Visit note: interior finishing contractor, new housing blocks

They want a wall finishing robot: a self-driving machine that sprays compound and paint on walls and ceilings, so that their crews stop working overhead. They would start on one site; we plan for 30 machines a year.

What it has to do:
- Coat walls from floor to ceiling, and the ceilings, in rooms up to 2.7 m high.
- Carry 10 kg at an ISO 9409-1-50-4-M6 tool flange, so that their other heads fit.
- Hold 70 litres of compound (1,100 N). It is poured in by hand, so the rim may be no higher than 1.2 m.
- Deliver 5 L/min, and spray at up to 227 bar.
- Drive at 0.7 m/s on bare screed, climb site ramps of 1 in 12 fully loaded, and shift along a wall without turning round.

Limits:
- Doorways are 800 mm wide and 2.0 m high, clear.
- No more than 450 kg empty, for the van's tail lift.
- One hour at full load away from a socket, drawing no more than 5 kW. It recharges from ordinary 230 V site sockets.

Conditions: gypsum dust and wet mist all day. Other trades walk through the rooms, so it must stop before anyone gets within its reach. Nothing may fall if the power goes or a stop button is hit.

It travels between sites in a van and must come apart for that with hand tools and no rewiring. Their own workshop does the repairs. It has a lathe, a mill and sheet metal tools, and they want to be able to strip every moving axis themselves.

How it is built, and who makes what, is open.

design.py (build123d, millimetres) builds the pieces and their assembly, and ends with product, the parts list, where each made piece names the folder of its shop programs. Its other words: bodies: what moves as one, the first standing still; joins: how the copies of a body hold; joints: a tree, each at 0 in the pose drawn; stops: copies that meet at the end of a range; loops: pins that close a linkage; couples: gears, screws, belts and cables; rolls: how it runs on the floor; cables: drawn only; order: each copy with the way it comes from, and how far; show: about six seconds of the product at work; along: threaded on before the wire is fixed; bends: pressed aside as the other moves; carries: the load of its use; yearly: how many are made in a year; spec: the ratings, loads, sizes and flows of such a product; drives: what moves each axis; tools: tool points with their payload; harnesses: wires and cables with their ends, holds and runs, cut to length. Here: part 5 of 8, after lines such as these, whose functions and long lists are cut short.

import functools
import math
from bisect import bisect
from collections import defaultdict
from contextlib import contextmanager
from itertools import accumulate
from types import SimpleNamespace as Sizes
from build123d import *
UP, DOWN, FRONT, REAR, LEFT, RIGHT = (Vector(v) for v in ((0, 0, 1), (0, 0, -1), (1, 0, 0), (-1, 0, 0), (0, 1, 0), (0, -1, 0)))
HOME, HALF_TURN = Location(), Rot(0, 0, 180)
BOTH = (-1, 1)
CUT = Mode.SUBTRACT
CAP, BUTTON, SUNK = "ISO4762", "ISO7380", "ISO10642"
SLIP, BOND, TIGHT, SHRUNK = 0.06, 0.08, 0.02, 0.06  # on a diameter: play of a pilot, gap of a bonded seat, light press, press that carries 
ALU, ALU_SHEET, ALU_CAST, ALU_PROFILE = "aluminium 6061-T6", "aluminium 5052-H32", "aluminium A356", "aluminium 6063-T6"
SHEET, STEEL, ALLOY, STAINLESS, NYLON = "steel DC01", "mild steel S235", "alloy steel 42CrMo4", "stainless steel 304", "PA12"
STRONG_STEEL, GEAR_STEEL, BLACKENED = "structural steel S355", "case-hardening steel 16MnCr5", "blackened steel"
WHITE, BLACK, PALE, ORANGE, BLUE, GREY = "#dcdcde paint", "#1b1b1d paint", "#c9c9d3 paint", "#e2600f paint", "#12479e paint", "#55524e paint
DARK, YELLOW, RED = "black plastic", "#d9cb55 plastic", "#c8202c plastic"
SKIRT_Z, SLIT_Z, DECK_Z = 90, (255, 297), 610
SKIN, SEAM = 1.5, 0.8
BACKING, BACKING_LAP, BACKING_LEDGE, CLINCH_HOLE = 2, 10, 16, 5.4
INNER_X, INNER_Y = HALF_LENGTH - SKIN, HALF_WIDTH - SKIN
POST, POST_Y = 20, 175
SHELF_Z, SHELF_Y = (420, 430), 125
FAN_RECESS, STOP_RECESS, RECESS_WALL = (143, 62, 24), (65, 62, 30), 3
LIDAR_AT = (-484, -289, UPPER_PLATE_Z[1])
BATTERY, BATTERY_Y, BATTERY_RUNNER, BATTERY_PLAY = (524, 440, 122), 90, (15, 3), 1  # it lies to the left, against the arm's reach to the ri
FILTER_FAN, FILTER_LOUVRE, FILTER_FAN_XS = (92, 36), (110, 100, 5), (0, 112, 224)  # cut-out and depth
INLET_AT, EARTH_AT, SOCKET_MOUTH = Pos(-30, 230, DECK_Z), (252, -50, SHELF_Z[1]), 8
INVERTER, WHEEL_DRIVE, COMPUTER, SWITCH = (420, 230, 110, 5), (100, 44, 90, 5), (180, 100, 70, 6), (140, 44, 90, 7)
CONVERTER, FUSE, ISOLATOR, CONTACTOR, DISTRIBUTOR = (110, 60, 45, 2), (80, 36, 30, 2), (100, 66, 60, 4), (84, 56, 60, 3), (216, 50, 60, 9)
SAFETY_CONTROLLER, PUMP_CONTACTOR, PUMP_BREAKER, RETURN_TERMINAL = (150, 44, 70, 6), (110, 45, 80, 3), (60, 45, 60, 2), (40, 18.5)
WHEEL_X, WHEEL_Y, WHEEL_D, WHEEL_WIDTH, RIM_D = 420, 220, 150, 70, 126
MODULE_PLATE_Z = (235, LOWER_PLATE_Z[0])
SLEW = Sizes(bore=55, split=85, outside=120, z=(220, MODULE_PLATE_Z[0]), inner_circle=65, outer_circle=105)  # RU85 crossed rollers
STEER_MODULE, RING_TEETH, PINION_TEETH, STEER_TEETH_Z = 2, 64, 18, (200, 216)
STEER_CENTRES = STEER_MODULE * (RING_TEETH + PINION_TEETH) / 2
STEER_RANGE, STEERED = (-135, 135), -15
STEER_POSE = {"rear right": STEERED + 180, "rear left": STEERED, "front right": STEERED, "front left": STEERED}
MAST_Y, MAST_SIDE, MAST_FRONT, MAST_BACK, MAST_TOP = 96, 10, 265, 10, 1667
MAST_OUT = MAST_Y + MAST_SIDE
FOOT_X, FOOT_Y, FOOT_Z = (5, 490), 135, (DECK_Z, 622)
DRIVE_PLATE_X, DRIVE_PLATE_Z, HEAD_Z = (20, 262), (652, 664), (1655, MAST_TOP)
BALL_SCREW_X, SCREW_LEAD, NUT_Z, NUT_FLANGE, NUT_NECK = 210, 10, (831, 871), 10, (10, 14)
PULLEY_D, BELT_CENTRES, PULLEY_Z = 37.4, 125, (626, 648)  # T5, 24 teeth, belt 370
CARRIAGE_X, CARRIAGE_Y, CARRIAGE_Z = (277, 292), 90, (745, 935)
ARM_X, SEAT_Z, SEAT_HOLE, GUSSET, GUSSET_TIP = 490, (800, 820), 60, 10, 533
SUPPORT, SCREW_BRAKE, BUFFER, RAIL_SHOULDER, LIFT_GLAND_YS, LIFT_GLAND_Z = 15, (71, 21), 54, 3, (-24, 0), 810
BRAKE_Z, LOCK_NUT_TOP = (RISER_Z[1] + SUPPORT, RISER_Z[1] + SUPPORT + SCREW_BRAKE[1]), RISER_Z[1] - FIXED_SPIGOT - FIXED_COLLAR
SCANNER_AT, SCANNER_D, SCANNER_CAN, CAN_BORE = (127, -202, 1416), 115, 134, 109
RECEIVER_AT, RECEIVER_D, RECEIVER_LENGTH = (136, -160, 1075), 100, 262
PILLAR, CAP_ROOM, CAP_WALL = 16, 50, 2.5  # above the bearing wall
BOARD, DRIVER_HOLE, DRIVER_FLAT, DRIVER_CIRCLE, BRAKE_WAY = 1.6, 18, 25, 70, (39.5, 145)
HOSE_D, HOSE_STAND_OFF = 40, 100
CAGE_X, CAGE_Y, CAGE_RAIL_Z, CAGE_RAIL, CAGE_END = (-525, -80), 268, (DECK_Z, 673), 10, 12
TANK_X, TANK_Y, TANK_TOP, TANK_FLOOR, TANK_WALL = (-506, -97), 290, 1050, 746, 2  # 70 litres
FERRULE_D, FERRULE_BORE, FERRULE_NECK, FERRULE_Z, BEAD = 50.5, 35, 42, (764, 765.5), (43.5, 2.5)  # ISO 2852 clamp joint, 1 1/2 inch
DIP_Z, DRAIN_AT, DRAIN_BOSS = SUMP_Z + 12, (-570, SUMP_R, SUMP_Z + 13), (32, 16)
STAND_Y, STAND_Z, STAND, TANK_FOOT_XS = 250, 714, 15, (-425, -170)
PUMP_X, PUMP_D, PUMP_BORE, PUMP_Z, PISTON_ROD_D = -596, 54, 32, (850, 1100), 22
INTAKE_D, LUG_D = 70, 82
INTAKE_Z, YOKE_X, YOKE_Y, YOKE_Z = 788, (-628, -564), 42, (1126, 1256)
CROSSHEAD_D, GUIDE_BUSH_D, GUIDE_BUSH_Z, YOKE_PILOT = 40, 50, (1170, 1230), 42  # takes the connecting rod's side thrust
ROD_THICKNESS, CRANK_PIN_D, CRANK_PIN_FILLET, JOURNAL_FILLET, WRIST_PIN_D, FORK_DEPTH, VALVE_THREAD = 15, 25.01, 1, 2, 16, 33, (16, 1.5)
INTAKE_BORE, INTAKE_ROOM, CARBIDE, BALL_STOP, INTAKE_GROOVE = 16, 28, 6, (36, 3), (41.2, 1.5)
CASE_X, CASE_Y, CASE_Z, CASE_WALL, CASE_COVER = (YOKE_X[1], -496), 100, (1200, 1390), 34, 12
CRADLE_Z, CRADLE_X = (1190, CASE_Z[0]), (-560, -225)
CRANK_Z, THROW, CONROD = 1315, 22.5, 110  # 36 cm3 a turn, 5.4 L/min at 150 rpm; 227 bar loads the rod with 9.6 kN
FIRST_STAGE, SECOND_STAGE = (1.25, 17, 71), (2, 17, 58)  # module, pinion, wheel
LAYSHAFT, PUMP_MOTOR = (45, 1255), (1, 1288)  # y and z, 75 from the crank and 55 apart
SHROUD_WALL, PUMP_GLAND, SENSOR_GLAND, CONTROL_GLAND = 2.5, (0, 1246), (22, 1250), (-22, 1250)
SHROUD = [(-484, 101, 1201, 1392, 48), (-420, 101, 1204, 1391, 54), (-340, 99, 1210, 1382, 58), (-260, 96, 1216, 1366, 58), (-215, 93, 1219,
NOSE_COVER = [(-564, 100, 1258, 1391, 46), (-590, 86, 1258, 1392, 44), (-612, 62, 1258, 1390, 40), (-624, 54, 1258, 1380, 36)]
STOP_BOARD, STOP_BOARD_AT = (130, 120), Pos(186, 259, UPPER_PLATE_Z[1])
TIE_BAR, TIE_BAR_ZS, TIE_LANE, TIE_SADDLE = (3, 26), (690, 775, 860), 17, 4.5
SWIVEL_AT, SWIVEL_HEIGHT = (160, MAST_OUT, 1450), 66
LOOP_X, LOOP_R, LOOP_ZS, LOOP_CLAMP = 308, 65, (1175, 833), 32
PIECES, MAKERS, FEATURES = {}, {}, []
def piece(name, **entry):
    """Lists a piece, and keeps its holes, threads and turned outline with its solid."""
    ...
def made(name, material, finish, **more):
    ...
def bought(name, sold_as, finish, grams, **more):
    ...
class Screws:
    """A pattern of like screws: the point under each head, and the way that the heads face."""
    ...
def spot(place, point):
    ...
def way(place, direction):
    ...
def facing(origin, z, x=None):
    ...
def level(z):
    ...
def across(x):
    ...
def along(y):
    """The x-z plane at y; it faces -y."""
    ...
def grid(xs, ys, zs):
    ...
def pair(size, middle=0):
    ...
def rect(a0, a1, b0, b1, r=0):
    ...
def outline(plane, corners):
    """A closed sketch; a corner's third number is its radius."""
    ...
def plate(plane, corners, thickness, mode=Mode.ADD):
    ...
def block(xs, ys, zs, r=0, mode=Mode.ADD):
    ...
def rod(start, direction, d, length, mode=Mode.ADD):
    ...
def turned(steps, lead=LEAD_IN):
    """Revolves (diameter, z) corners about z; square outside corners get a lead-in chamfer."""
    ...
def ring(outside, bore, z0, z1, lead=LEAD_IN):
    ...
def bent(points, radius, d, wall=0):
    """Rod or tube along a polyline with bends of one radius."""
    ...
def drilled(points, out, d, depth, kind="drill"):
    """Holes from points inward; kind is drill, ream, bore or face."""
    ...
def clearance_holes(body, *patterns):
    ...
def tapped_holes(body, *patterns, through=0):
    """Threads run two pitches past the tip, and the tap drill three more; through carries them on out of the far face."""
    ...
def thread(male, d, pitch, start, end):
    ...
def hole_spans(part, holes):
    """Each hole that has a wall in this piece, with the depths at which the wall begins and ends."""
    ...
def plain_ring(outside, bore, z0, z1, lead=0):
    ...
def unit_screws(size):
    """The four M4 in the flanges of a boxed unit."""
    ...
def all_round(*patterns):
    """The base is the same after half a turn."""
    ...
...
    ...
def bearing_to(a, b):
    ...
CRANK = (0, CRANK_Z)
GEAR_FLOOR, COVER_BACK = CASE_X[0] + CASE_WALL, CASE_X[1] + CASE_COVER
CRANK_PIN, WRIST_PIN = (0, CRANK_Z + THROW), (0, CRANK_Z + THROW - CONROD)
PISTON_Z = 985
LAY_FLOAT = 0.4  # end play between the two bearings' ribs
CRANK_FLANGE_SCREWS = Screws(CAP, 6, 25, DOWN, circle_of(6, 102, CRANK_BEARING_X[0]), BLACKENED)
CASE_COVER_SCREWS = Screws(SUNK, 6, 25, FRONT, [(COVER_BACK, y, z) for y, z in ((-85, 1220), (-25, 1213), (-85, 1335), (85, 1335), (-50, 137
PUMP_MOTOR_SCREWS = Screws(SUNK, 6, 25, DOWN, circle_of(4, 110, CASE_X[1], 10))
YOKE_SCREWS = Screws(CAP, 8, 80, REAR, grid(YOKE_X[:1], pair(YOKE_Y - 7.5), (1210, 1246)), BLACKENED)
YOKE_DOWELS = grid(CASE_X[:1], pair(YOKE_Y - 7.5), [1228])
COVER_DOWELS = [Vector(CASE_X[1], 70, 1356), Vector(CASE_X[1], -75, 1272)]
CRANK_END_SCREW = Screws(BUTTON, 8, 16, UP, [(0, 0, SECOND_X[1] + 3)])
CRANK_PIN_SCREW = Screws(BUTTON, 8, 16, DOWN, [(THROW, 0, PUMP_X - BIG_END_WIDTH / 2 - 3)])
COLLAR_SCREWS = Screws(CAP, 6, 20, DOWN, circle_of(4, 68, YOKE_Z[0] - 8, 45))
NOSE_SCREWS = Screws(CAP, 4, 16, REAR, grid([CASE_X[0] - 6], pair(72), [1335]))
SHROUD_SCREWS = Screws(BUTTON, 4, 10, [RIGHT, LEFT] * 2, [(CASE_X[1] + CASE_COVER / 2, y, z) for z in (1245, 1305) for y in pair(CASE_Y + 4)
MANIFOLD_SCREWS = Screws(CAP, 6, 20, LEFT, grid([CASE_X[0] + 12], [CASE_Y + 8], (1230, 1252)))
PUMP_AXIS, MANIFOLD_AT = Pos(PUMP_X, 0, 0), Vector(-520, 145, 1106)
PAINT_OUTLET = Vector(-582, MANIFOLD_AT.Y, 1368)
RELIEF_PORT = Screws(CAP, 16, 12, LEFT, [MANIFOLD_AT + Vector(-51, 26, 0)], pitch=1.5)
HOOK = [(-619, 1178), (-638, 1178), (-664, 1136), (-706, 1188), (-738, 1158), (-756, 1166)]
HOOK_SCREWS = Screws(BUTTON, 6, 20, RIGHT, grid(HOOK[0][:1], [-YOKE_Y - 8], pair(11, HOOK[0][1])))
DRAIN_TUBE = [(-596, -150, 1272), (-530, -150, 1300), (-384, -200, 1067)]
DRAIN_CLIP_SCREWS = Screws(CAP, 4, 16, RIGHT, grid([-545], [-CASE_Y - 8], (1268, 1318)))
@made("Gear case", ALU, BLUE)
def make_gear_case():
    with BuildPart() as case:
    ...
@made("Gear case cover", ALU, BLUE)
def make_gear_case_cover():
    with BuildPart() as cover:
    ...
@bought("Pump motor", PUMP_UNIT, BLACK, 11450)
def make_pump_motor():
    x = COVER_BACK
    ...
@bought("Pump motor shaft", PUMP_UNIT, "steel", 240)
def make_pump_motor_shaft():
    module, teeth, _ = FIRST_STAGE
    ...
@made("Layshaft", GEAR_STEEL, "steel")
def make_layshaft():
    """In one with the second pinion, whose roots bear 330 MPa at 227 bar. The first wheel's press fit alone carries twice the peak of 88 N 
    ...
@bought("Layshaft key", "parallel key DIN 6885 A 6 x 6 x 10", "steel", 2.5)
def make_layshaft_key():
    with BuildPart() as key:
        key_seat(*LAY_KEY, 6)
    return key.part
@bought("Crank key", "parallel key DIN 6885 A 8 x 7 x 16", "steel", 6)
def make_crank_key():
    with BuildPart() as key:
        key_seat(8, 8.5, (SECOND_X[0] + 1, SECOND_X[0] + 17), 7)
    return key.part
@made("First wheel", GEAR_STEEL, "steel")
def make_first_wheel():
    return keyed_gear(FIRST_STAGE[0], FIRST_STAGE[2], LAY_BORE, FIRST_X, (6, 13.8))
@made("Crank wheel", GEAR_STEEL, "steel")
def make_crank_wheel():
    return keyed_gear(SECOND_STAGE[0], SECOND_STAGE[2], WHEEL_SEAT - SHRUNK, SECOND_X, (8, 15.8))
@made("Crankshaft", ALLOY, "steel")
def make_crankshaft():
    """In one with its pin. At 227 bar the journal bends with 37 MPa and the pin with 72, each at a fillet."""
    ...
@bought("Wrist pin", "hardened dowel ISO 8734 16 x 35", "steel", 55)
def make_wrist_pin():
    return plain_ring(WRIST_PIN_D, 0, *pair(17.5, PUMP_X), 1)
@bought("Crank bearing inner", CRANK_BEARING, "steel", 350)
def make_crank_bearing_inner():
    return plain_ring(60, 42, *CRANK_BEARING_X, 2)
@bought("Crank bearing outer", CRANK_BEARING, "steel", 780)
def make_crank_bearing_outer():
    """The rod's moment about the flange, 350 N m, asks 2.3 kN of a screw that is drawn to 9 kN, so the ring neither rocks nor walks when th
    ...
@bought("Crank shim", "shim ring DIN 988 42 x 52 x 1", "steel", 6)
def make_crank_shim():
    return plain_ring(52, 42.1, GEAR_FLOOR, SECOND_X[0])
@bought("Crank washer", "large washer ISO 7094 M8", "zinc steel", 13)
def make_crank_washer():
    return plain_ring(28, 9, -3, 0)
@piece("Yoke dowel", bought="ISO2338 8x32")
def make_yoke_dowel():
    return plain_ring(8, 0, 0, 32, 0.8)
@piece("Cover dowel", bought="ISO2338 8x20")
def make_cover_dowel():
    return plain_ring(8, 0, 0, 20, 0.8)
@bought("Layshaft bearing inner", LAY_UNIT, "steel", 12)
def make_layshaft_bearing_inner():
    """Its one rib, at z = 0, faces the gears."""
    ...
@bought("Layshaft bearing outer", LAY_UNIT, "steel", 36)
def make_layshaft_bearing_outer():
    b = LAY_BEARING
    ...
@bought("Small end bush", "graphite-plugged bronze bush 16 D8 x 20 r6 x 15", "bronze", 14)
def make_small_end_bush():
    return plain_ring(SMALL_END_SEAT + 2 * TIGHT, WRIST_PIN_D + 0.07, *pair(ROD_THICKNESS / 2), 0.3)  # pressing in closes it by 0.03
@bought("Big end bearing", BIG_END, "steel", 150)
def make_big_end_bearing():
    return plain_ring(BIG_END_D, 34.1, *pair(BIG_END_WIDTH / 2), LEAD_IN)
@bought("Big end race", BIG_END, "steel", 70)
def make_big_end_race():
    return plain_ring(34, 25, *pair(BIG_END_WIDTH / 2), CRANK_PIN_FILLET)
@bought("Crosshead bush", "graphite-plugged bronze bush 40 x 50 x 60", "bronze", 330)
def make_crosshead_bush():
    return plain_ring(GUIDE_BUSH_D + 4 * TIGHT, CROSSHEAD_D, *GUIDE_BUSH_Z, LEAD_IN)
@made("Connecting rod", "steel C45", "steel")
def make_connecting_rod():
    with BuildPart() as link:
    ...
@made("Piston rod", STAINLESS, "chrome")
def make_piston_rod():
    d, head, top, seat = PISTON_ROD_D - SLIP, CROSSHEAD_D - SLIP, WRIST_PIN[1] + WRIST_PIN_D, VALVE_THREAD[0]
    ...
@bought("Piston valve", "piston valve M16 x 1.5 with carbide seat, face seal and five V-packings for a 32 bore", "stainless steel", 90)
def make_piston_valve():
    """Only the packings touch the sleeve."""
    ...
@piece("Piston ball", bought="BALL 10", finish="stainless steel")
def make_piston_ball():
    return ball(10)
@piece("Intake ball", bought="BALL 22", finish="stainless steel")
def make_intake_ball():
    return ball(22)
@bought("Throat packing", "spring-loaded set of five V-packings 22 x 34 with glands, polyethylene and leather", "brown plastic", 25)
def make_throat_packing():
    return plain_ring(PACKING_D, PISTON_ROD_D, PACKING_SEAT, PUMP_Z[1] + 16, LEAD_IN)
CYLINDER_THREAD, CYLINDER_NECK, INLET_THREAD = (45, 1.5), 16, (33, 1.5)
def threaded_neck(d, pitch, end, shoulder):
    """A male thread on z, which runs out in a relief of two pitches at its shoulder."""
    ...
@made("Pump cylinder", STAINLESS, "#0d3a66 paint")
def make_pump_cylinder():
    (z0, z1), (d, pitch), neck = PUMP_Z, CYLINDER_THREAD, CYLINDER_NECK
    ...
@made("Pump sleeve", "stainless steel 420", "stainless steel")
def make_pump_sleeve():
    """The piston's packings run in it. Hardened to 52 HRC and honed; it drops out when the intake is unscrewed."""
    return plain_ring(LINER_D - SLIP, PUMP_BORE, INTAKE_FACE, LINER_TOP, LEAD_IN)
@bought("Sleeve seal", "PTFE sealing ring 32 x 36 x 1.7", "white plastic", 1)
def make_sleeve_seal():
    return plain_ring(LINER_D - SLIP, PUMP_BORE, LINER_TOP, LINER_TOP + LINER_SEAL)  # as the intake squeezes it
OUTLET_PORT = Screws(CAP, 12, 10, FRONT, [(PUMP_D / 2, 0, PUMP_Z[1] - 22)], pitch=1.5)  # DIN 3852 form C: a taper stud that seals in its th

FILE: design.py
@bought("Outlet union", "swivel union M12 x 1.5 taper with sealant, to 3/8 inch hose, 315 bar", "zinc steel", 70)
def make_outlet_union():
    with BuildPart() as union:
        turned([(7, -10), (12, -10), (12, 2), (24, 2), (24, 14), (16, 14), (16, 24), (26, 24), (26, 48), (18, 48), (18, 70), (7, 70)])
        thread(True, 12, OUTLET_PORT.pitch, (0, 0, 0), (0, 0, -10))
    return union.part


@made("Pump collar", STAINLESS, "stainless steel")
def make_pump_collar():
    (d, pitch), z, top = CYLINDER_THREAD, PUMP_Z[1], YOKE_Z[0]
    with BuildPart() as collar:
        turned([(d, z), (56, z), (56, top - 8), (80, top - 8), (80, top), (YOKE_PILOT - SLIP, top), (YOKE_PILOT - SLIP, top + 4), (24, top + 4),
                (24, z + CYLINDER_NECK), (d, z + CYLINDER_NECK)])
        thread(False, d, pitch, (0, 0, z), (0, 0, z + CYLINDER_NECK - 3))
        clearance_holes(collar, COLLAR_SCREWS)
    return collar.part


INTAKE_SEAT, INTAKE_FACE = PUMP_Z[0] - 44, PUMP_Z[0] - CYLINDER_NECK
BALL_STOP_Z = INTAKE_FACE - BALL_STOP[1]  # the sleeve's end clamps it


def lugged_outline(z):
    with BuildSketch(level(z)) as lugs:
        Circle(INTAKE_D / 2 + 0.3)
        for turn in (0, 90):
            Rectangle(LUG_D + 4, 12, rotation=turn)
        fillet(lugs.vertices().sort_by_distance((0, 0, 0))[:8], 5.5)
    return lugs.sketch.face()


@made("Intake housing", STAINLESS, "#8a8278 paint")
def make_intake_housing():
    (d, pitch), z, low, (groove, depth), stop = CYLINDER_THREAD, PUMP_Z[0], INTAKE_Z, INTAKE_GROOVE, BALL_STOP[0] + 0.4
    with BuildPart() as intake:
        turned([(INTAKE_BORE, low - 13), (INLET_THREAD[0], low - 13), (INLET_THREAD[0], low), (52, low), (INTAKE_D, low + 16, 12), (INTAKE_D, z - 24), (LUG_D, z - 24), (LUG_D, z - 4), (INTAKE_D, z - 4), (INTAKE_D, z), (d, z),
                (d, INTAKE_FACE), (groove, INTAKE_FACE, 0), (groove, INTAKE_FACE - depth), (stop, INTAKE_FACE - depth, 0), (stop, BALL_STOP_Z), (INTAKE_ROOM, BALL_STOP_Z),
                (INTAKE_ROOM, INTAKE_SEAT - CARBIDE), (INTAKE_BORE, INTAKE_SEAT - CARBIDE, 0)])
        add(Solid.make_cylinder(LUG_D, 20, level(z - 24)) - Solid.extrude(lugged_outline(z - 24), UP * 20), mode=CUT)
        thread(False, d, pitch, (0, 0, z), (0, 0, z - CYLINDER_NECK + 3))
        threaded_neck(*INLET_THREAD, low - 13, low)
    return intake.part


@bought("Intake seat", "valve seat 16 x 28 x 6, carbide in a stainless ring", "stainless steel", 22)
def make_intake_seat():
    return plain_ring(INTAKE_ROOM - BOND, INTAKE_BORE, INTAKE_SEAT - CARBIDE, INTAKE_SEAT)


@made("Ball stop", STAINLESS, "stainless steel")
def make_ball_stop():
    with BuildPart() as stop:
        with BuildSketch(level(BALL_STOP_Z)):
            Circle(BALL_STOP[0] / 2)
            Circle(INTAKE_ROOM / 2, mode=CUT)
            Rectangle(INTAKE_ROOM + 2, 5)
        extrude(amount=BALL_STOP[1])
    return stop.part


@piece("Intake seal", bought="ORING 36x2")  # FKM, squeezed by a quarter
def make_intake_seal():
    with BuildPart() as seal:
        Torus(19, 1)
    return seal.part


@bought("Inlet coupling", "clamp ferrule ISO 2852 1 1/2 inch to M33 x 1.5 female, with face seal", "stainless steel", 190)
def make_inlet_coupling():
    d, low = INLET_THREAD[0], INTAKE_Z - 14
    with BuildPart() as coupling:
        turned([(FERRULE_BORE, low), (d, low), (d, INTAKE_Z), (52, INTAKE_Z), (52, low), (FERRULE_NECK, low), *ferrule(FERRULE_Z[1], 1)])
        bead_groove(FERRULE_Z[1])
        thread(False, *INLET_THREAD, (0, 0, INTAKE_Z), (0, 0, low))
    return coupling.part


# The gasket's screen is the pump's inlet strainer; its wires aren't drawn
@bought("Inlet gasket", "clamp gasket ISO 2852 1 1/2 inch, EPDM, with 10-mesh screen", "black rubber", 3, material="EPDM")
def make_inlet_gasket():
    with BuildPart() as gasket:
        ring(FERRULE_D, FERRULE_BORE + 0.6, *pair(0.9), lead=0)
        revolve(outline(Plane.XZ, rect(*pair(1.1, BEAD[0] / 2), *pair(1.9), 1)), Axis.Z)
    return gasket.part


INLET_CLAMP_SCREWS = Screws(CAP, 6, 20, [LEFT, RIGHT], [(41, 9, 0), (-41, -9, 0)])


@bought("Inlet clamp half", "half of a bolted clamp ring ISO 2852 1 1/2 inch", "stainless steel", 110)
def make_inlet_clamp_half():
    flank = ferrule((FERRULE_Z[1] - FERRULE_Z[0]) / 2, 1)[:2]
    half = [(FERRULE_D + 3, flank[1][1] - 0.5), flank[1], (FERRULE_NECK + 1.7, flank[0][1] - 0.31), (FERRULE_NECK + 1.7, 8), (68, 8, 5)]
    with BuildPart() as clamp:
        turned(half + [(d, -z, *r) for d, z, *r in reversed(half)], lead=0)
        for lug in ((30, 48), (-48, -30)):
            block(lug, pair(9), pair(6))
        split(bisect_by=along(1), keep=Keep.BOTTOM)
        for x, d in ((41, 6.6), (-41, 6)):
            rod((x, 0, 0), LEFT, d, 9, CUT)
        thread(False, 6, 1, (-41, 1, 0), (-41, 9, 0))
    return clamp.part


@made("Pump yoke", ALU, GREY)
def make_pump_yoke():
    with BuildPart() as yoke:
        block(YOKE_X, pair(YOKE_Y), YOKE_Z)
        drilled([(PUMP_X, 0, YOKE_Z[1])], UP, GUIDE_BUSH_D, YOKE_Z[1] - GUIDE_BUSH_Z[0], "bore")
        drilled([(PUMP_X, 0, YOKE_Z[0])], DOWN, YOKE_PILOT, GUIDE_BUSH_Z[0] - YOKE_Z[0], "bore")
        drilled([(YOKE_X[1], 0, YOKE_Z[0] + 10)], FRONT, 8, 14)  # vents the crosshead, and shows a leaking packing
        drilled(YOKE_DOWELS, FRONT, 8 + TIGHT, 17, "ream")
        clearance_holes(yoke, YOKE_SCREWS)
        tapped_holes(yoke, COLLAR_SCREWS.at(PUMP_AXIS), HOOK_SCREWS)
    return yoke.part


@made("Pail hook", STRONG_STEEL, "zinc steel")
def make_pail_hook():
    with BuildPart() as hook:
        with BuildSketch(along(-YOKE_Y)):
            with BuildLine():
                FilletPolyline(*HOOK, radius=12)
                offset(amount=5.5)
            make_face()
            with Locations(HOOK[0]):
                SlotCenterToCenter(22, 20, rotation=90)
        extrude(amount=8, dir=RIGHT)
        clearance_holes(hook, HOOK_SCREWS)
    return hook.part


def shroud_body(sections, wall, mode=Mode.ADD):
    loft([outline(across(x), [(wall - y, z0 + wall, 12 - wall), (y - wall, z0 + wall, 12 - wall), (y - wall, z1 - wall, r - wall), (wall - y, z1 - wall, r - wall)]).face()
          for x, y, z0, z1, r in sections], mode=mode)


@made("Motor shroud", NYLON, BLUE)
def make_motor_shroud():
    last, wall = SHROUD[-1], SHROUD_WALL
    flank = [(CASE_X[1], 1232, 4), (-470, 1232, 4), (-455, 1258, 8), (-203, 1262, 10), (-203, 1312, 10), (CASE_X[1], 1330, 4)]
    with BuildPart() as shroud:
        shroud_body(SHROUD, 0)
        plate(along(CASE_Y + 4), flank, 2 * CASE_Y + 8)
        shroud_body(SHROUD[:-1] + [(last[0] - wall, *last[1:])], wall, CUT)
        block((CASE_X[1], COVER_BACK), pair(CASE_Y + 0.3), CASE_Z, mode=CUT)
        for y in (CASE_Y + 4, -CASE_Y - 2.5):
            plate(along(y), [(-478, 1268, 3), (-212, 1270, 3), (-212, 1304, 3), (-478, 1320, 3)], 1.5, CUT)
        with Locations(grid([last[0]], [0], range(1262, 1311, 12))):  # the motor's fan draws its air here
            Box(10, 90, 5, mode=CUT)
        with Locations(grid(range(-440, -349, 15), [27], CASE_Z[:1])):  # and blows it out through the cradle
            Box(7, 90, 36, mode=CUT)
        for gland in (PUMP_GLAND, SENSOR_GLAND, CONTROL_GLAND):
            rod((last[0] + 2, *gland), REAR, 16, 10, CUT)
        clearance_holes(shroud, SHROUD_SCREWS)
    return shroud.part


@made("Crank cover", NYLON, BLUE)
def make_crank_cover():
    last, wall = NOSE_COVER[-1], SHROUD_WALL + 1
    with BuildPart() as cover:
        shroud_body(NOSE_COVER, 0)
        plate(along(58), [(-600, 1300), (-644, 1290, 6), (-640, 1238, 4), (-600, 1238)], 116)
        shroud_body(NOSE_COVER[:-1] + [(last[0] + wall, *last[1:])], wall, CUT)
        block((YOKE_X[0] - 9, CASE_X[0]), pair(YOKE_Y + 1), (1230, 1280), mode=CUT)
        plate(across(last[0]), [(-44, 1304, 4), (44, 1304, 4), (36, 1370, 24), (-36, 1370, 24)], 1.2, CUT)
        plate(Plane((-640, 0, 1238), LEFT, (52, 0, 4)).offset(-1), [(-42, 10, 3), (42, 10, 3), (50, 44, 3), (-50, 44, 3)], 2.2, CUT)
        for p, _ in NOSE_SCREWS.seats:
            block((p.X, CASE_X[0]), sorted((p.Y * 0.88, p.Y * 1.34)), pair(9, p.Z))
            rod(p, REAR, 9, 50, CUT)
        clearance_holes(cover, NOSE_SCREWS)
    return cover.part


@bought("Filter manifold", "filter manifold 275 bar with prime valve, shut-off valve, pressure transducer and a relief port to its drain", "#77787a paint", 1700)
def make_filter_manifold():
    (x, y, z), valve, top = MANIFOLD_AT, PAINT_OUTLET.X, 1274
    with BuildPart() as manifold:
        for start, direction, d, length in (((x, y, z - 22), UP, 46, 210), ((x + 40, y, z), REAR, 18, 135), ((x - 30, y, z), REAR, 34, 42), ((x, y, top), REAR, 22, x - valve),
                                            ((valve, y, top - 18), UP, 30, 38), ((valve, y, top + 20), UP, 16, 16), (PAINT_OUTLET, DOWN, 22, 60)):
            rod(start, direction, d, length)
        block((CASE_X[0], x + 6), (CASE_Y, CASE_Y + 8), (1220, 1262))
        block(pair(6, x), (CASE_Y + 8, y), (1220, 1262))
        plate(along(y + 9), [(valve - a, top + b) for a, b in ((0, -10), (0, 16), (60, 6), (142, 7), (142, -1), (70, -2), (62, -14))], 18)
        rod(RELIEF_PORT.seats[0][0], RIGHT, 28, 26)
        clearance_holes(manifold, MANIFOLD_SCREWS)
        tapped_holes(manifold, RELIEF_PORT)
    return manifold.part


@bought("Relief valve", "spring relief valve cartridge M16 x 1.5, carbide seat, sealed at 250 bar, 10 L/min", "stainless steel", 140)
def make_relief_valve():
    """Lies ahead of filter and shut-off valve, and passes the pump's whole flow down the drain hose, whatever the transducer reads."""
    d, length = RELIEF_PORT.m, RELIEF_PORT.length
    with BuildPart() as valve:
        turned([(0, -length), (d, -length), (d, 0), (20, 0), (20, 44, 3), (0, 44)])
        with BuildSketch():
            RegularPolygon(11, 6, major_radius=False)
        extrude(amount=10)
        thread(True, d, RELIEF_PORT.pitch, (0, 0, 0), (0, 0, -length))
    return valve.part


@made("Drain tube", STAINLESS, "stainless steel")
def make_drain_tube():
    with BuildPart() as tube:
        bent(DRAIN_TUBE, 25, 10, 1.5)
    return tube.part


@bought("Drain deflector", "push-on drain deflector with grip ring for a 10 mm tube", "#b8b2a4 plastic", 6)
def make_drain_deflector():
    with BuildPart() as deflector:
        turned([(10 - 4 * TIGHT, -14), (15, -14), (22, 0, 8), (16, 14), (7, 14), (7, 0), (10 - 4 * TIGHT, 0)], lead=0)
    return deflector.part


@made("Drain clip", NYLON, DARK)
def make_drain_clip():
    a, b = Vector(DRAIN_TUBE[0]), Vector(DRAIN_TUBE[1])
    run = (b - a).normalized()
    with BuildPart() as clip:
        plate(along(-CASE_Y), rect(-574, -537, 1260, 1326, 4), 8)
        plate(Plane(a + run * 30, LEFT, run), rect(-10, 47, -11, 11, 3), 20)
        rod(a, run, 10.3, 60, CUT)
        clearance_holes(clip, DRAIN_CLIP_SCREWS)
    return clip.part


# ---------------------------------------------------------------- what holds the wiring

STOP_BOARD_STUDS, STOP_BOARD_SCREWS = (Screws(CAP, 3, 6, UP, grid(pair(STOP_BOARD[0] / 2 - 5), pair(STOP_BOARD[1] / 2 - 5), [z])) for z in (0, BOARD))
TIE_BARS = [Pos(MAST_BACK, 0, z) for z in TIE_BAR_ZS]
TIE_BAR_SCREWS = Screws(BUTTON, 4, 10, REAR, grid([-TIE_BAR[0]], pair(MAST_OUT - MAST_SIDE / 2), [0]))
SWIVEL = facing(SWIVEL_AT, LEFT, (1, 0, -0.4))
SWIVEL_SCREWS = Screws(CAP, 5, 12, UP, grid([0], pair(18), [4]))
LOOP_ENDS = [Pos(x, MAST_OUT + LOOP_CLAMP / 2, z) for x, z in zip((LOOP_X - 2 * LOOP_R, LOOP_X), LOOP_ZS)]
LOOP_EARS = grid([CARRIAGE_MIDDLE - LOOP_X], [LOOP_CLAMP / 2], (20, 62))
LOOP_SCREWS = [Screws(CAP, 5, length, LEFT, LOOP_EARS).at(end) for end, length in zip(LOOP_ENDS, (40, 60))]


@made("Stop relay board", "FR4", "green plastic")
def make_stop_relay_board():
    with BuildPart() as board:
        block(pair(STOP_BOARD[0] / 2), pair(STOP_BOARD[1] / 2), (0, BOARD), 3)
        drilled([p for p, _ in STOP_BOARD_SCREWS.seats], UP, 3.2, BOARD)
    return board.part


@bought("Tie mount", "self-adhesive cable tie mount 19 x 19", DARK, 0.7)
def make_tie_mount():
    with BuildPart() as saddle:
        block(pair(9.5), pair(9.5), (0, 1.2), 2)
        block(pair(5), pair(3), (1.2, TIE_SADDLE))
        block(pair(3), pair(3), (1.2, TIE_SADDLE - 1.2), mode=CUT)
    return saddle.part


@bought("Hose swivel", "bulkhead swivel 3/8 inch 275 bar on a foot, with an air port and a cuff for 40 mm corrugated hose", "zinc steel", 320)
def make_hose_swivel():
    with BuildPart() as swivel:
        block(pair(12), pair(25), (0, 4), 3)
        block(pair(6), pair(10), (4, SWIVEL_HEIGHT))
        rod((10, 0, SWIVEL_HEIGHT), REAR, HOSE_D + 6, 20)
        rod((-10, 0, SWIVEL_HEIGHT), REAR, 22, 20)
        clearance_holes(swivel, SWIVEL_SCREWS)
    return swivel.part


@made("Tie bar", ALU_SHEET, "aluminium")
def make_tie_bar():
    with BuildPart() as bar:
        block((-TIE_BAR[0], 0), pair(MAST_OUT), pair(TIE_BAR[1] / 2))
        with BuildSketch(across(0)):
            with GridLocations(TIE_LANE, 0, 10, 1):
                SlotOverall(16, 6, rotation=90)
        extrude(amount=-TIE_BAR[0], mode=CUT)
        clearance_holes(bar, TIE_BAR_SCREWS)
    return bar.part


@made("Loop spacer", ALU, BLACK)
def make_loop_spacer():
    with BuildPart() as spacer:
        block(CARRIAGE_X, (CARRIAGE_Y, MAST_OUT), (LOOP_ZS[1] + 10, LOOP_ZS[1] + 72))
        clearance_holes(spacer, LOOP_SCREWS[1])
    return spacer.part


@bought("Conduit clamp", "end holder with cable clamp for corrugated conduit 17", DARK, 60)
def make_conduit_clamp():
    with BuildPart() as clamp:
        plate(along(LOOP_CLAMP / 2), [(16, 0, 6), (16, 30, 3), (-17, 30, 3), (-17, 72, 3), (-30, 72, 3), (-30, 0, 6)], LOOP_CLAMP)
        rod((0, 0, 0), UP, 23, 30, CUT)
        clearance_holes(clamp, Screws(CAP, 5, 40, LEFT, LOOP_EARS))
    return clamp.part


# ---------------------------------------------------------------- where each copy goes, in the order of assembly

PLACES, BODIES = defaultdict(list), defaultdict(list, base=[])
ORDER, JOINS, JOINTS, COUPLES, DRIVES, TIE_MOUNTS = [], [], [], [], [], {}
BENCH = [Sizes(steps=ORDER, place=HOME, body="base")]


def copy_of(name, place, body):
    PLACES[name].append(BENCH[-1].place * place)
    BODIES[body or BENCH[-1].body].append(copy := f"{name}-{len(PLACES[name])}")
    return copy


def step(copies, side, travel, **more):
    BENCH[-1].steps.append({"put": copies, **(more or {"from": way(BENCH[-1].place, Vector(side).normalized()), "travel": travel})})


def put(name, place=HOME, side=UP, travel=300, body=None, **more):
    """Fits one copy, or several at a list of places, from that side."""
    copies = [copy_of(name, p, body) for p in (place if isinstance(place, list) else [place])]
    step(copies, side, travel, **more)
    return copies if isinstance(place, list) else copies[0]


def put_unit(parts, place=HOME, side=UP, travel=300):
    """Fits the parts of one bought unit, {piece: body}, together."""
    step(copies := [copy_of(name, place, body) for name, body in parts.items()], side, travel)
    return copies

def screw_in(*patterns, body=None, aside=None, over=20):
    """aside: the way from which screws under an overhang are brought in, so far over their holes."""
    for s in patterns:
        head = "panel" if s.finish == WHITE else "black " * (s.finish == BLACKENED) + {CAP: "cap", BUTTON: "button", SUNK: "countersunk"}[s.kind]
        name = f"{head.capitalize()} screw M{s.m}x{s.length}"
        PIECES[name] = {"bought": f"{s.kind} M{s.m}x{s.length}", "finish": s.finish}
        sides = defaultdict(list)
        for p, out in s.seats:
            sides[tuple(round(v, 6) for v in out)].append(facing(p, out))
        for out, places in sides.items():
            put(name, places, out, s.length + 2, body, **{"path": [way(BENCH[-1].place, v) for v in (Vector(out) * (s.length + over), aside)]} if aside else {})


def mount(name, size, place, travel=300):
    copy = put(name, place, way(place, UP), travel)
    screw_in(unit_screws(size).at(place))
    return copy


def join(how, first, *others):
    JOINS.extend([first, other, how] for other in others)


def stick_mounts(name, on, points, out, direction, **way_in):
    """Tie mounts for a cable that runs in that direction."""
    join("glue", on, *(copies := put("Tie mount", [facing(p, out, direction) for p in points], out, 20, **way_in)))
    TIE_MOUNTS[name] = list(zip(copies, PLACES["Tie mount"][-len(points):]))


def hinge(name, on, moves, at=(0, 0, 0), axis=UP, **more):
    JOINTS.append({"name": name, "type": "hinge", "on": on, "moves": moves, "at": spot(BENCH[-1].place, at), "axis": way(BENCH[-1].place, axis), **more})


def drive(joint, fixed, moving, rated, peak, speed, brake=True):
    DRIVES.append({"joint": joint, "by": [fixed, moving], "rated": rated, "peak": peak, "speed": speed, "brake": brake})


@contextmanager
def frame(place=HOME, body=None):
    """What follows is placed in that frame, on that body."""
    BENCH.append(Sizes(steps=BENCH[-1].steps, place=BENCH[-1].place * place, body=body or BENCH[-1].body))
    yield
    BENCH.pop()


@contextmanager
def group(name, side=UP, travel=300, place=HOME, body=None):
    """What follows is built aside, and then fitted as one."""
    with frame(place, body):
        outer, BENCH[-1].steps = BENCH[-1].steps, []
        yield
        outer.append({"group": name, "steps": BENCH[-1].steps})
        BENCH[-1].steps = outer
        step(["@" + name], side, travel)


put("Lower tier plate")
TYRES = []
for name, module in MODULES.items():
    fork, wheel, pinion, turn = name + " fork", name + " wheel", name + " pinion", STEER_POSE[name]
    with group(name + " module", DOWN, 200, module):
        put("Module plate")
        mesh = STEER_MOTOR * Rot(0, 0, 90 + (180 - turn * RING_TEETH) / PINION_TEETH)
        motor, shaft = put_unit({"Steering motor": None, "Steering shaft": pinion}, STEER_MOTOR)
        PLACES["Steering shaft"][-1] = module * mesh
        screw_in(STEER_MOTOR_SCREWS.at(STEER_MOTOR))
        step([copy_of("Slewing outer ring", HOME, None), copy_of("Slewing inner ring", Rot(0, 0, turn), fork)], DOWN, 300)
        screw_in(SLEW_SCREWS)
        join("glue", small := put("Steering pinion", mesh, DOWN, body=pinion), shaft)
        hinge(name + " steer", "base", fork, (0, 0, SLEW.z[0]), range=[a - STEERED for a in STEER_RANGE])
        hinge(pinion, "base", pinion, (0, -STEER_CENTRES, MODULE_PLATE_Z[1]))
        drive(name + " steer", motor, shaft, 41, 110, 90, brake=False)
        with frame(Rot(0, 0, turn), fork):
            COUPLES.append({"follows": pinion, "drive": name + " steer", "ratio": -RING_TEETH / PINION_TEETH, "between": [small, put("Steering gear", side=DOWN)]})
            put("Gear shield", side=DOWN)
            put("Wheel leg", side=DOWN)
            screw_in(CROWN_SCREWS)
            with frame(AXLE):
                drive(wheel, *put_unit({"Wheel motor": fork, "Wheel hub": wheel}), 30, 80, 610)
                screw_in(HUB_DRIVE_SCREWS)
                join("glue", put("Wheel rim", body=wheel), tread := put("Tread", body=wheel))
                screw_in(WHEEL_SCREWS, body=wheel)
                hinge(wheel, fork, wheel, (0, 0, WHEEL_WIDTH / 2))
                TYRES.append([wheel, tread])
    screw_in(MODULE_SCREWS.at(module))
for name, turn, guide in zip(("rear", "front"), (HOME, HALF_TURN), BATTERY_GUIDES):
    with group(name + " bulkhead", DOWN):
        put("Lower bulkhead", turn)
        put("Battery guide", guide)
        screw_in(BATTERY_GUIDE_SCREWS.at(turn))
screw_in(LOWER_PLATE_SCREWS)
with group("floor", DOWN):
    put("Floor plate")
    for turn in (HOME, HALF_TURN):
        with frame(turn):
            put("End camera bracket")
            screw_in(CAMERA_FOOT_SCREWS)
            put_unit({"Depth camera": None, "Camera glass": None}, END_CAMERA, REAR)
            screw_in(CAMERA_SCREWS.at(END_CAMERA))
screw_in(FLOOR_SCREWS)
put("Tier spacer", SPACERS)
put("Slit band", [HOME, HALF_TURN])
screw_in(BAND_SCREW.at(*SPACERS))
with group("upper tier"):
    put("Upper tier plate")
    for place in WHEEL_DRIVES.values():
        mount("Wheel servo drive", WHEEL_DRIVE, place)
    for name, (size, place) in CONTROLS.items():
        mount(name, size, place)
    mount("Contactor", CONTACTOR, SECOND_CONTACTOR_AT)
    with frame(STOP_BOARD_AT):
        put("Board pillar", [Pos(p) for p, _ in STOP_BOARD_STUDS.seats])
        put("Stop relay board", Pos(0, 0, PILLAR))
        screw_in(STOP_BOARD_SCREWS.at(Pos(0, 0, PILLAR)))
    for turn in (HOME, HALF_TURN):
        put("Safety lidar", turn * Pos(LIDAR_AT))
        screw_in(LIDAR_SCREWS.at(turn * Pos(LIDAR_AT)))
    put("Upper bulkhead", [HOME, HALF_TURN])
    for (i, j), post in zip(((-1, -1), (-1, 1), (1, 1), (1, -1)), put("End post", [turn * Pos(0, y, 0) for turn in (HOME, HALF_TURN) for y in (0, 2 * POST_Y)])):
        stick_mounts(("post", i, j), post, grid([i * (INNER_X - POST)], [j * POST_Y], (520, 480)[:1 + (i < 0)]), REAR * i, RIGHT)
    screw_in(UPPER_PLATE_SCREWS)
screw_in(TIER_BOLT.at(*SPACERS))
for turn in (HOME, HALF_TURN):
    put("Cable tray", turn, path=[way(turn, (0, 60, 5)), REAR * 850])
screw_in(*all_round(CABLE_TRAY_SCREWS))
with group("shelf"):
    shelf = put("Inverter shelf")
    for name, x in (("shelf", 244), ("coil A", 201), ("coil B", 222)):
        stick_mounts(name, shelf, grid([x], pair(90), SHELF_Z[:1]), DOWN, LEFT)
    stick_mounts("key switch", shelf, grid([BATTERY_PORT.X], (100, -100), SHELF_Z[:1]), DOWN, RIGHT)
    put("Earth stud", Pos(EARTH_AT))
screw_in(*all_round(SHELF_SCREWS))
mount("Pump contactor", PUMP_CONTACTOR, PUMP_CONTACTOR_AT)
mount("Pump breaker", PUMP_BREAKER, PUMP_BREAKER_AT)
mount("Inverter", INVERTER, INVERTER_AT)
put("Deck")
DECK_COPIES = {name: put(plug.split()[0] + " deck socket", Pos(*at, DECK_Z)) for name, (plug, _, at) in DECK_SOCKETS.items()}
put("Reset button", Pos(RESET_BUTTON.seats[0][0]))
put("Override switch", Pos(OVERRIDE_SWITCH.seats[0][0]))
put("Charging inlet", INLET_AT)
put("Key switch", Pos(KEY_SWITCH.seats[0][0]))
screw_in(DECK_SCREWS, INLET_SCREWS.at(INLET_AT))


def battery_strap(name, place):
    with group(name + " battery strap", RIGHT, place=place):
        join("glue", put("Battery strap"), *put("Strap pad", [Pos(x, 0, 0) for x in pair(BATTERY[0] / 2 - 42)], LEFT))
    screw_in(STRAP_SCREWS.at(place))


battery_strap("left", BATTERY_SIDES[1])
put("Battery", BATTERY_AT, RIGHT, 700)
battery_strap("right", BATTERY_SIDES[0])


def backed(panel, make_backing, side):
    """Spot welds a backing behind its panel, and presses in the nuts for its hatches."""
    join("weld", put(panel), backing := put(make_backing.name, side=side))
    for hole, _, depth in hole_spans(make_backing(), [f for f in make_backing.features if f["kind"] == "drill"]):
        join("press", backing, put("Hatch nut", facing(hole["at"] - hole["out"] * depth, -hole["out"]), -hole["out"], 10))


for name, turn in (("right", HOME), ("left", HALF_TURN)):
    with frame(turn):
        with group(name + " long panel", FRONT + RIGHT):
            backed("Long panel", make_upper_backing, LEFT)
            for lamp in LAMPS:
                put("Status lamp", lamp, way(lamp, DOWN))
            screw_in(LAMP_SCREWS.at(*LAMPS))
        with group(name + " corner panel", REAR + RIGHT):
            backed("Corner panel", make_corner_backing, FRONT + LEFT)
            with group(name + " fans", DOWN, place=FAN_BAY):
                join("press", put("Fan recess"), *put("Threaded insert", [Pos(p) for p in insert_seats(FAN_BAY_SCREWS, SKIN) + insert_seats(FAN_SCREWS.at(*BAY_FANS), 10)]))
                for fan in BAY_FANS:
                    put_unit({"Fan frame": None, "Fan wheel": None}, fan)
                screw_in(FAN_SCREWS.at(*BAY_FANS))
            screw_in(FAN_BAY_SCREWS.at(FAN_BAY))
            with group(name + " stop", DOWN, place=STOP_BAY):
                join("press", put("Stop recess"), *put("Threaded insert", [Pos(p) for p in insert_seats(STOP_BAY_SCREWS, SKIN)]))
                put("Stop button", Pos(0, 0, -STOP_RECESS[2]))
                put("Stop contacts", Pos(0, 0, -STOP_RECESS[2]), DOWN)
            screw_in(STOP_BAY_SCREWS.at(STOP_BAY))
        with group(name + " end panel", REAR):
            backed("End panel", make_end_backing, FRONT)
        with group(name + " skirt", RIGHT):
            backed("Side skirt", make_lower_backing, LEFT)
        put("End skirt", side=REAR)
        for skirt, dish, end in zip(("Lidar corner skirt", "Lamp corner skirt"), DISHES, (REAR, FRONT)):
            with group(f"{name} {skirt.lower()}", RIGHT + end):
                put(skirt)
                inboard = dish * (HOME if end is REAR else HALF_TURN)
                step([copy_of("Handle dish", inboard, None), copy_of("Handle grip", dish, None)], LEFT, 300)
                screw_in(DISH_SCREWS.at(dish), DISH_FLOOR_SCREWS.at(inboard))
stick_mounts("filter fans", "Upper backing-2", [(60 - x, INNER_Y - BACKING, 405) for x in FILTER_FAN_XS], RIGHT, REAR, path=[RIGHT * 5, UP * 80 + REAR * 30, LEFT * 100])
put("Wide hatch", side=RIGHT)
with group("filter hatch", RIGHT, place=HALF_TURN):
    put("Filter hatch")
    put("Filter fan", FILTER_FANS, RIGHT)
    screw_in(FILTER_FAN_SCREWS.at(*FILTER_FANS))
for turn in (HOME, HALF_TURN):
    with frame(turn):
        for lid in ("Upper door", "Middle hatch", "Lower door", "Low hatch"):
            put(lid, side=RIGHT)
        put("End hatch", side=REAR)
        put("Lidar hatch", side=REAR + RIGHT)
screw_in(*PANEL_SCREWS, *all_round(*HATCH_SCREWS))


put("Tray pillar", [Pos(p.X, p.Y, 0) for p, _ in CAGE_BOLTS.seats])
with group("cage"):
    put("Cage tray")
    put("Tank skid", SKIDS)
    screw_in(SKID_SCREWS.at(*SKIDS))
    _, front_end = put("Cage end", CAGE_ENDS)
    for name, y in (("Pump supply", -82), ("Pump CAN", -106)):
        stick_mounts(name, front_end, grid(CAGE_X[1:], [y], (780, 920, 1060)), FRONT, UP)
    for k, side in enumerate(CAGE_SIDES):
        with group(f"cage rail {k + 1}", RIGHT, place=side):
            put("Cage rail")
            put("Cage handle", side=RIGHT)
            screw_in(CAGE_HANDLE_SCREWS)
    put("Tray ledge", CAGE_SIDES, DOWN)
    screw_in(*CAGE_CORNER_SCREWS, *TRAY_SCREWS, LEDGE_SCREWS.at(*CAGE_SIDES))
screw_in(CAGE_BOLTS)
with group("tank"):  # TIG, sealed all round
    floor, wall, bottom = put("Tank floor"), put("Sump wall", side=DOWN), put("Sump floor", side=DOWN)
    back, front = put("Tank back"), put("Tank front", side=FRONT)
    sides = [put("Tank side", Pos(0, (2 * TANK_Y - TANK_WALL) * (side > 0), 0), LEFT * side) for side in BOTH]
    join("weld", floor, wall, back, front, *sides, outlet := put("Tank outlet", PUMP_AXIS), *put("Tank stand", [HOME, Pos(0, 2 * STAND_Y - STAND, 0)], DOWN))
    join("weld", front, wall, bottom, *sides)
    join("weld", back, *sides, put("Accessory pad"))
    join("weld", wall, bottom, put("Drain boss", DRAIN, LEFT, 100))
    for k, (p, _) in enumerate(TANK_FEET.seats, 1):  # set until the outlet meets the pump's coupling
        with group(f"tank foot {k}", DOWN, place=Pos(p)):
            join("rests", put("Tank foot"), "Cage tray-1")
            put("Foot nut", Pos(0, 0, -4))
    for place, side in zip(TANK_HANDLES, sides):
        join("weld", side, put("Handle pad", place))
        put("Tank handle", place, way(place, UP))
    screw_in(TANK_HANDLE_SCREWS.at(*TANK_HANDLES), TANK_BACK_SCREWS)
    put("Drain valve", DRAIN * Pos(0, 0, DRAIN_BOSS[1]), LEFT)
INLET_JOINT = PUMP_AXIS * Pos(0, 0, sum(FERRULE_Z) / 2)
put("Inlet gasket", INLET_JOINT)


def meshed(centre, teeth, mate, mate_teeth, mate_turn):
    """The turn that sets a gear's teeth in the gaps of its mate."""
    return bearing_to(centre, mate) + (180 + (bearing_to(mate, centre) - mate_turn) * mate_teeth) / teeth


LAY_TURN = meshed(LAYSHAFT, SECOND_STAGE[1], CRANK, SECOND_STAGE[2], 90)
CRANK_PLACE, LAY_PLACE = on_shaft(*CRANK, 90), on_shaft(*LAYSHAFT, LAY_TURN)
REAR_RACE, FRONT_RACE = facing(UP * GEAR_FLOOR, DOWN), facing(UP * CASE_X[1], UP)
with group("sprayer"):
    case = put("Gear case")
    crank_outer, crank_inner = put_unit({"Crank bearing outer": None, "Crank bearing inner": "crank"}, CRANK_PLACE, REAR)
    screw_in(CRANK_FLANGE_SCREWS.at(CRANK_PLACE))
    join("press", crank := put("Crankshaft", CRANK_PLACE, REAR, body="crank"), crank_inner)
    rear_outer = put("Layshaft bearing outer", LAY_PLACE * REAR_RACE * Pos(0, 0, LAY_FLOAT), FRONT)
    join("press", case, crank_outer, *put("Yoke dowel", [facing(Vector(p) + FRONT * 16, REAR) for p in YOKE_DOWELS], REAR))
    join("press", case, *put("Cover dowel", [facing(p - FRONT * 12, FRONT) for p in COVER_DOWELS], FRONT))
    join("glue", case, rear_outer)
    put("Crank shim", CRANK_PLACE, FRONT, body="crank")
    put("Crank key", CRANK_PLACE, body="crank", path=[[0, 0, 10], [80, 0, 0]])
    join("press", crank, crank_wheel := put("Crank wheel", CRANK_PLACE, FRONT, body="crank"))
    put("Crank washer", CRANK_PLACE * facing(*CRANK_END_SCREW.seats[0]), FRONT, body="crank")
    screw_in(CRANK_END_SCREW.at(CRANK_PLACE), body="crank")
    with group("layshaft", place=LAY_PLACE, body="layshaft"):  # all is pressed on with the shaft on the anvil; the inner rings then slide into their rollers
        layshaft = put("Layshaft")
        put("Layshaft key", side=FRONT)
        join("press", layshaft, first_wheel := put("First wheel"), put("Layshaft bearing inner", REAR_RACE, DOWN), put("Layshaft bearing inner", FRONT_RACE))
    with group("pump motor", FRONT):
        cover = put("Gear case cover")
        front_outer = put("Layshaft bearing outer", LAY_PLACE * FRONT_RACE, REAR)
        rotor_turn = meshed(PUMP_MOTOR, FIRST_STAGE[1], LAYSHAFT, FIRST_STAGE[2], LAY_TURN)
        step(pump_motor := [copy_of("Pump motor", on_shaft(*PUMP_MOTOR), None), copy_of("Pump motor shaft", on_shaft(*PUMP_MOTOR, rotor_turn), "pump rotor")], FRONT, 100)
        screw_in(PUMP_MOTOR_SCREWS.at(on_shaft(*PUMP_MOTOR)))
    join("glue", cover, front_outer)
    screw_in(CASE_COVER_SCREWS)  # the gears are packed with grease
    with group("pump", REAR):
        join("press", put("Pump yoke"), put("Crosshead bush", PUMP_AXIS))
        with group("piston", body="piston", travel=400):
            piston = put("Piston rod", PUMP_AXIS)
            with group("connecting rod", FRONT, place=facing((PUMP_X, *WRIST_PIN), FRONT, UP), body="connecting rod"):
                join("press", link := put("Connecting rod"), put("Small end bush"))
                big_end, big_end_race = put_unit({"Big end bearing": None, "Big end race": "crank"}, Pos(CONROD, 0, 0))
                join("press", link, big_end)
            join("press", piston, put("Wrist pin", on_shaft(*WRIST_PIN), REAR))
        with frame(PUMP_AXIS):
            put("Pump collar", side=DOWN)
            screw_in(COLLAR_SCREWS)
            put("Throat packing", side=DOWN)
            join("rests", put("Piston ball", Pos(0, 0, PISTON_Z + VALVE_THREAD[0] + math.sqrt(5 ** 2 - 3.5 ** 2)), DOWN, body="piston"), put("Piston valve", side=DOWN, body="piston"))
            for name in ("Pump cylinder", "Sleeve seal", "Pump sleeve"):
                put(name, side=DOWN)
            put("Outlet union", facing(*OUTLET_PORT.seats[0]), FRONT)
            with group("intake", DOWN):
                join("glue", put("Intake housing", Rot(0, 0, -15)), seat := put("Intake seat"))
                join("rests", put("Intake ball", Pos(0, 0, INTAKE_SEAT + math.sqrt(11 ** 2 - (INTAKE_BORE / 2) ** 2))), seat)  # paint lifts the balls; they are drawn shut
                put("Ball stop")
                put("Intake seal", Pos(0, 0, INTAKE_FACE - INTAKE_GROOVE[1] / 2))
                coupling = put("Inlet coupling", side=DOWN)
    screw_in(YOKE_SCREWS)
    join("press", crank, big_end_race)
    put("Crank washer", CRANK_PLACE * facing(*CRANK_PIN_SCREW.seats[0]), REAR, body="crank")
    screw_in(CRANK_PIN_SCREW.at(CRANK_PLACE), body="crank")
    put("Pail hook", side=RIGHT)
    screw_in(HOOK_SCREWS)
    put("Crank cover", side=REAR)
    screw_in(NOSE_SCREWS)
    with group("cradle", FRONT):
        put("Cradle side")
        for k, rib in enumerate(RIBS, 1):
            with group(f"cradle rib {k}", LEFT, place=rib):
                put("Cradle rib")
                put("Rib cleat", CLEATS)
                screw_in(RIB_CLEAT_SCREWS)
        screw_in(RIB_SIDE_SCREWS.at(*RIBS))
        stick_mounts("cradle", put("Cradle plate"), grid((-250, -360), [122], CRADLE_Z[1:]), UP, REAR)
        screw_in(CRADLE_TOP_SCREWS, RIB_TOP_SCREWS.at(*RIBS))
        put("Cage beam", side=RIGHT)
        put("Beam washer", [facing(*seat) for seat in BEAM_BOLTS.seats], RIGHT)
        screw_in(BEAM_BOLTS)
    screw_in(CASE_FOOT_SCREWS)
    put("Filter manifold", side=LEFT)
    screw_in(MANIFOLD_SCREWS)
    put("Relief valve", facing(*RELIEF_PORT.seats[0]), LEFT)
screw_in(*BEAM_SCREWS)
for turn, side in ((HOME, LEFT), (HALF_TURN, RIGHT)):
    join("clamp", put("Inlet clamp half", INLET_JOINT * turn, side), coupling, outlet)
screw_in(INLET_CLAMP_SCREWS.at(INLET_JOINT))
put("Motor shroud", side=FRONT)
screw_in(SHROUD_SCREWS)
with group("horn", RIGHT):
    put("Cage horn")
    put("Horn rib", side=LEFT)
    screw_in(HORN_PAD_SCREWS)
screw_in(HORN_SCREWS)
step([copy_of("Gas strut", HOME, None)] + [copy_of("Strut end", Pos(p) * turn, None) for (p, _), turn in zip(STRUT_STUDS.seats, (HOME, HALF_TURN))], UP, 300)
for name, stud, lever_way in zip(("Cradle catch", "Cradle lever"), LEVER_STUDS, ((-0.5, 0, -0.87), FRONT)):
    put(name, facing(*stud.seats[0], lever_way), RIGHT)
with group("drain", RIGHT + UP):
    tube = put("Drain tube")
    join("glue", tube, put("Drain clip", side=Vector(DRAIN_TUBE[0]) - Vector(DRAIN_TUBE[1])))
    outflow = Vector(DRAIN_TUBE[2]) - Vector(DRAIN_TUBE[1])
    join("press", tube, put("Drain deflector", facing(DRAIN_TUBE[2], outflow), outflow))
screw_in(DRAIN_CLIP_SCREWS)
with group("pendant", LEFT):
    put("Pendant post")
    put_unit({"Pendant": None, "Pendant screen": None}, PENDANT_PLACE, RIGHT)
    screw_in(PENDANT_SCREWS.at(PENDANT_PLACE))
screw_in(PENDANT_POST_SCREWS)
for name, at, x in (("crank", CRANK, CASE_X[0] + 10), ("layshaft", LAYSHAFT, GEAR_FLOOR), ("pump rotor", PUMP_MOTOR, COVER_BACK)):
    hinge(name, "base", name, (x, *at), FRONT)
hinge("connecting rod", "crank", "connecting rod", (PUMP_X, *CRANK_PIN), FRONT)
JOINTS.append({"name": "piston", "type": "slide", "on": "base", "moves": "piston", "at": [PUMP_X, 0, PUMP_Z[1]], "axis": UP})
LOOPS = [{"between": ["connecting rod", "piston"], "at": [PUMP_X, *WRIST_PIN], "axis": FRONT}]
COUPLES += [{"follows": "layshaft", "drive": "crank", "ratio": -SECOND_STAGE[2] / SECOND_STAGE[1], "between": [layshaft, crank_wheel]},
            {"follows": "pump rotor", "drive": "layshaft", "ratio": -FIRST_STAGE[2] / FIRST_STAGE[1], "between": [pump_motor[1], first_wheel]}]
drive("crank", *pump_motor, 150, 300, 900, brake=False)


put("Foot guide", GUIDES)
screw_in(GUIDE_SCREWS.at(*GUIDES))
put("Latch keeper", [Pos(p) for p, _ in KEEPER_STUD.at(*CLAMPS).seats])

with group("mast"):
    put("Drive plate")
    with group("column"):
        column = put("Mast column")
        for dowels, out in COLUMN_DOWELS:
            join("press", column, *put("Column dowel", [Pos(x, y, z - 8) for x, y, z in dowels], out))
    screw_in(COLUMN_FOOT_SCREWS)
    motor, shaft = put_unit({"Lift motor": None, "Lift motor shaft": "lift rotor"}, LIFT_MOTOR_AXIS)
    put("Motor washer", [facing(*seat) for seat in LIFT_MOTOR_SCREWS.at(LIFT_MOTOR_AXIS).seats], DOWN)
    screw_in(LIFT_MOTOR_SCREWS.at(LIFT_MOTOR_AXIS))
    put("Support riser", SUPPORTS[0], travel=1100)
    put_unit({"Fixed support": None, "Fixed race": "lift screw"}, SUPPORTS[0], travel=1100)
    screw_brake, _ = put_unit({"Screw brake": None, "Screw brake hub": "lift screw"}, SUPPORTS[0], travel=1100)
    screw_in(SCREW_BRAKE_SCREWS.at(SUPPORTS[0]))
    join("glue", screw_brake, low_buffer := put("Lift buffer", SCREW_AXIS * Pos(0, 0, BRAKE_Z[1]), travel=1100))
    put("Home sensor", facing(*HOME_SENSOR.seats[0]))
    with group("ball screw", travel=1100):
        ball_screw, ball_nut = put_unit({"Ball screw": "lift screw", "Ball nut": "carriage"}, SCREW_AXIS)
        nut_block = put("Nut block", side=DOWN, body="carriage")
        screw_in(NUT_SCREWS.at(SCREW_AXIS), body="carriage")
        put("Brake key", SCREW_AXIS, FRONT, body="lift screw")
    with frame(SCREW_AXIS, "lift screw"):
        put("Screw lock nut", side=DOWN)
        put("Pulley key", side=FRONT)
        screw_pulley = put("Screw pulley", side=DOWN)
        put("Pulley washer", side=DOWN)
        screw_in(SCREW_END_SCREW)
    join("glue", motor_pulley := put("Motor pulley", LIFT_MOTOR_AXIS, DOWN, body="lift rotor"), shaft)
    belt = put("Lift belt", Pos(BALL_SCREW_X - BELT_CENTRES / 2, 0, 0), in_place="wound")  # endless: hooked over the flanged pulley and slid onto the plain one
    put("Pulley flange", LIFT_MOTOR_AXIS, DOWN, body="lift rotor")
    screw_in(PULLEY_SCREW.at(LIFT_MOTOR_AXIS), body="lift rotor")
    for side, sill in zip(BOTH, put("Mast sill", [HOME, Pos(0, 0, FOOT_Z[1] + DRIVE_PLATE_Z[0]) * Rot(180, 0, 0)], DOWN)):
        stick_mounts(("sill", side), sill, grid((205, 130, 50), [side * (MAST_Y - 30)], [635]), RIGHT * side, REAR)
    put("Mast foot", side=DOWN)
    screw_in(SILL_BOLTS)
    for side, place, screws in zip(BOTH, BELT_GUARDS, BELT_GUARD_SCREWS):
        put("Belt guard", place, FRONT * side)
        screw_in(screws.at(place))
    BENDS = [[put(lip, side=side), nut_block] for lip, side in (("Left lip", LEFT), ("Right lip", RIGHT))]
    screw_in(LIP_SCREWS.at(*LIP_SIDES))
    put("Lift rail", RAILS, FRONT)
    screw_in(RAIL_SCREWS.at(*RAILS))
    for k, rail in enumerate(RAILS, 1):
        join("press", f"Lift rail-{k}", *put("Rail cap", [facing(p + out * 9, out) for p, out in RAIL_SCREWS.at(rail).seats], FRONT, 20))
    for row in (BLOCKS[:2], BLOCKS[2:]):
        put("Rail block", row, travel=1000, body="carriage")
    with group("mast head"):
        put("Head plate")
        support, floating_race = put_unit({"Floating support": None, "Floating race": "lift screw"}, SUPPORTS[1], DOWN)
        screw_in(SUPPORT_SCREWS.at(SUPPORTS[1]))
        join("glue", support, high_buffer := put("Lift buffer", SUPPORTS[1] * Pos(0, 0, SUPPORT), DOWN))
    join("press", ball_screw, floating_race)
    screw_in(COLUMN_HEAD_SCREWS)
    put("Lifting eye", Pos(LIFTING_EYE.seats[0][0]))
    with group("carriage", FRONT, body="carriage"):
        put("Carriage plate")
        put("Arm seat", side=FRONT)
        screw_in(SEAT_SCREWS)
        for side, screws in zip(BOTH, GUSSET_SCREWS):
            put("Seat gusset", Pos(0, (2 * CARRIAGE_Y + GUSSET) * (side > 0), 0), LEFT * side)
            screw_in(screws)
    screw_in(BLOCK_SCREWS.at(*BLOCKS), NUT_BLOCK_SCREWS, body="carriage")
    for name, (size, place) in MAST_UNITS.items():
        mount(name, size, place)
    with group("right mast side", RIGHT):
        put("Right mast side")
        with group("scanner", RIGHT):
            put("Scanner shelf")
            put("Can foot", Pos(SCANNER_AT))
            screw_in(CAN_FOOT_SCREWS.at(Pos(SCANNER_AT)))
            with group("pan drive", place=Pos(SCANNER_AT)):
                put("Scanner can")
                drive("scanner pan", *put_unit({"Pan motor": None, "Pan output": "scanner"}, side=DOWN), 2, 5, 60, brake=False)
                screw_in(PAN_SCREWS)
                hinge("scanner pan", "base", "scanner", (0, 0, SCANNER_CAN - 20), range=[-180, 180])
                with frame(body="scanner"):
                    put("Puck cradle")
                    screw_in(CRADLE_SCREWS)
                    put_unit({"Lidar puck": None, "Puck top": None}, PUCK, RIGHT)
                    screw_in(PUCK_SCREW.at(PUCK))
            screw_in(CAN_SCREWS.at(Pos(SCANNER_AT)))
        put("Scanner brace", side=DOWN)
        screw_in(SCANNER_SHELF_SCREWS, BRACE_SCREWS)
        put("Mast handle", MAST_HANDLES[0], RIGHT)
        screw_in(HANDLE_SIDE_SCREWS[0])
    with group("left mast side", LEFT):
        put("Left mast side")
        put("Mast handle", MAST_HANDLES[1], LEFT)
        screw_in(HANDLE_SIDE_SCREWS[1])
    screw_in(*MAST_SIDE_SCREWS)
    put_unit({"Fan frame": None, "Fan wheel": None}, MAST_FAN, RIGHT)
    screw_in(FAN_SCREWS.at(MAST_FAN))
    put("Air receiver", Pos(RECEIVER_AT), RIGHT)
    screw_in(RECEIVER_SCREWS)
    put("Camera spacer", [facing(*seat) for seat in CAMERA_BRACKET_SCREWS.seats], RIGHT)
    with group("mast camera", RIGHT):
        put("Mast camera bracket")
        put_unit({"Depth camera": None, "Camera glass": None}, MAST_CAMERA, FRONT)
        screw_in(CAMERA_SCREWS.at(MAST_CAMERA))
    screw_in(CAMERA_BRACKET_SCREWS)
for latch in CLAMPS:
    outward = LEFT * latch.position.Y * 2
    step([copy_of(name, latch, None) for name in ("Foot latch", "Latch lever")], UP, 0, path=[way(latch, REAR * 3), UP * 15, outward])
    screw_in(CLAMP_SCREWS.at(latch), aside=outward)
for bolts, side in zip(MAST_BOLTS, BOTH):
    screw_in(bolts, aside=LEFT * side * 2 * FOOT_Y, over=175)
put("Tie bar", TIE_BARS, REAR + UP * 20, 1100)
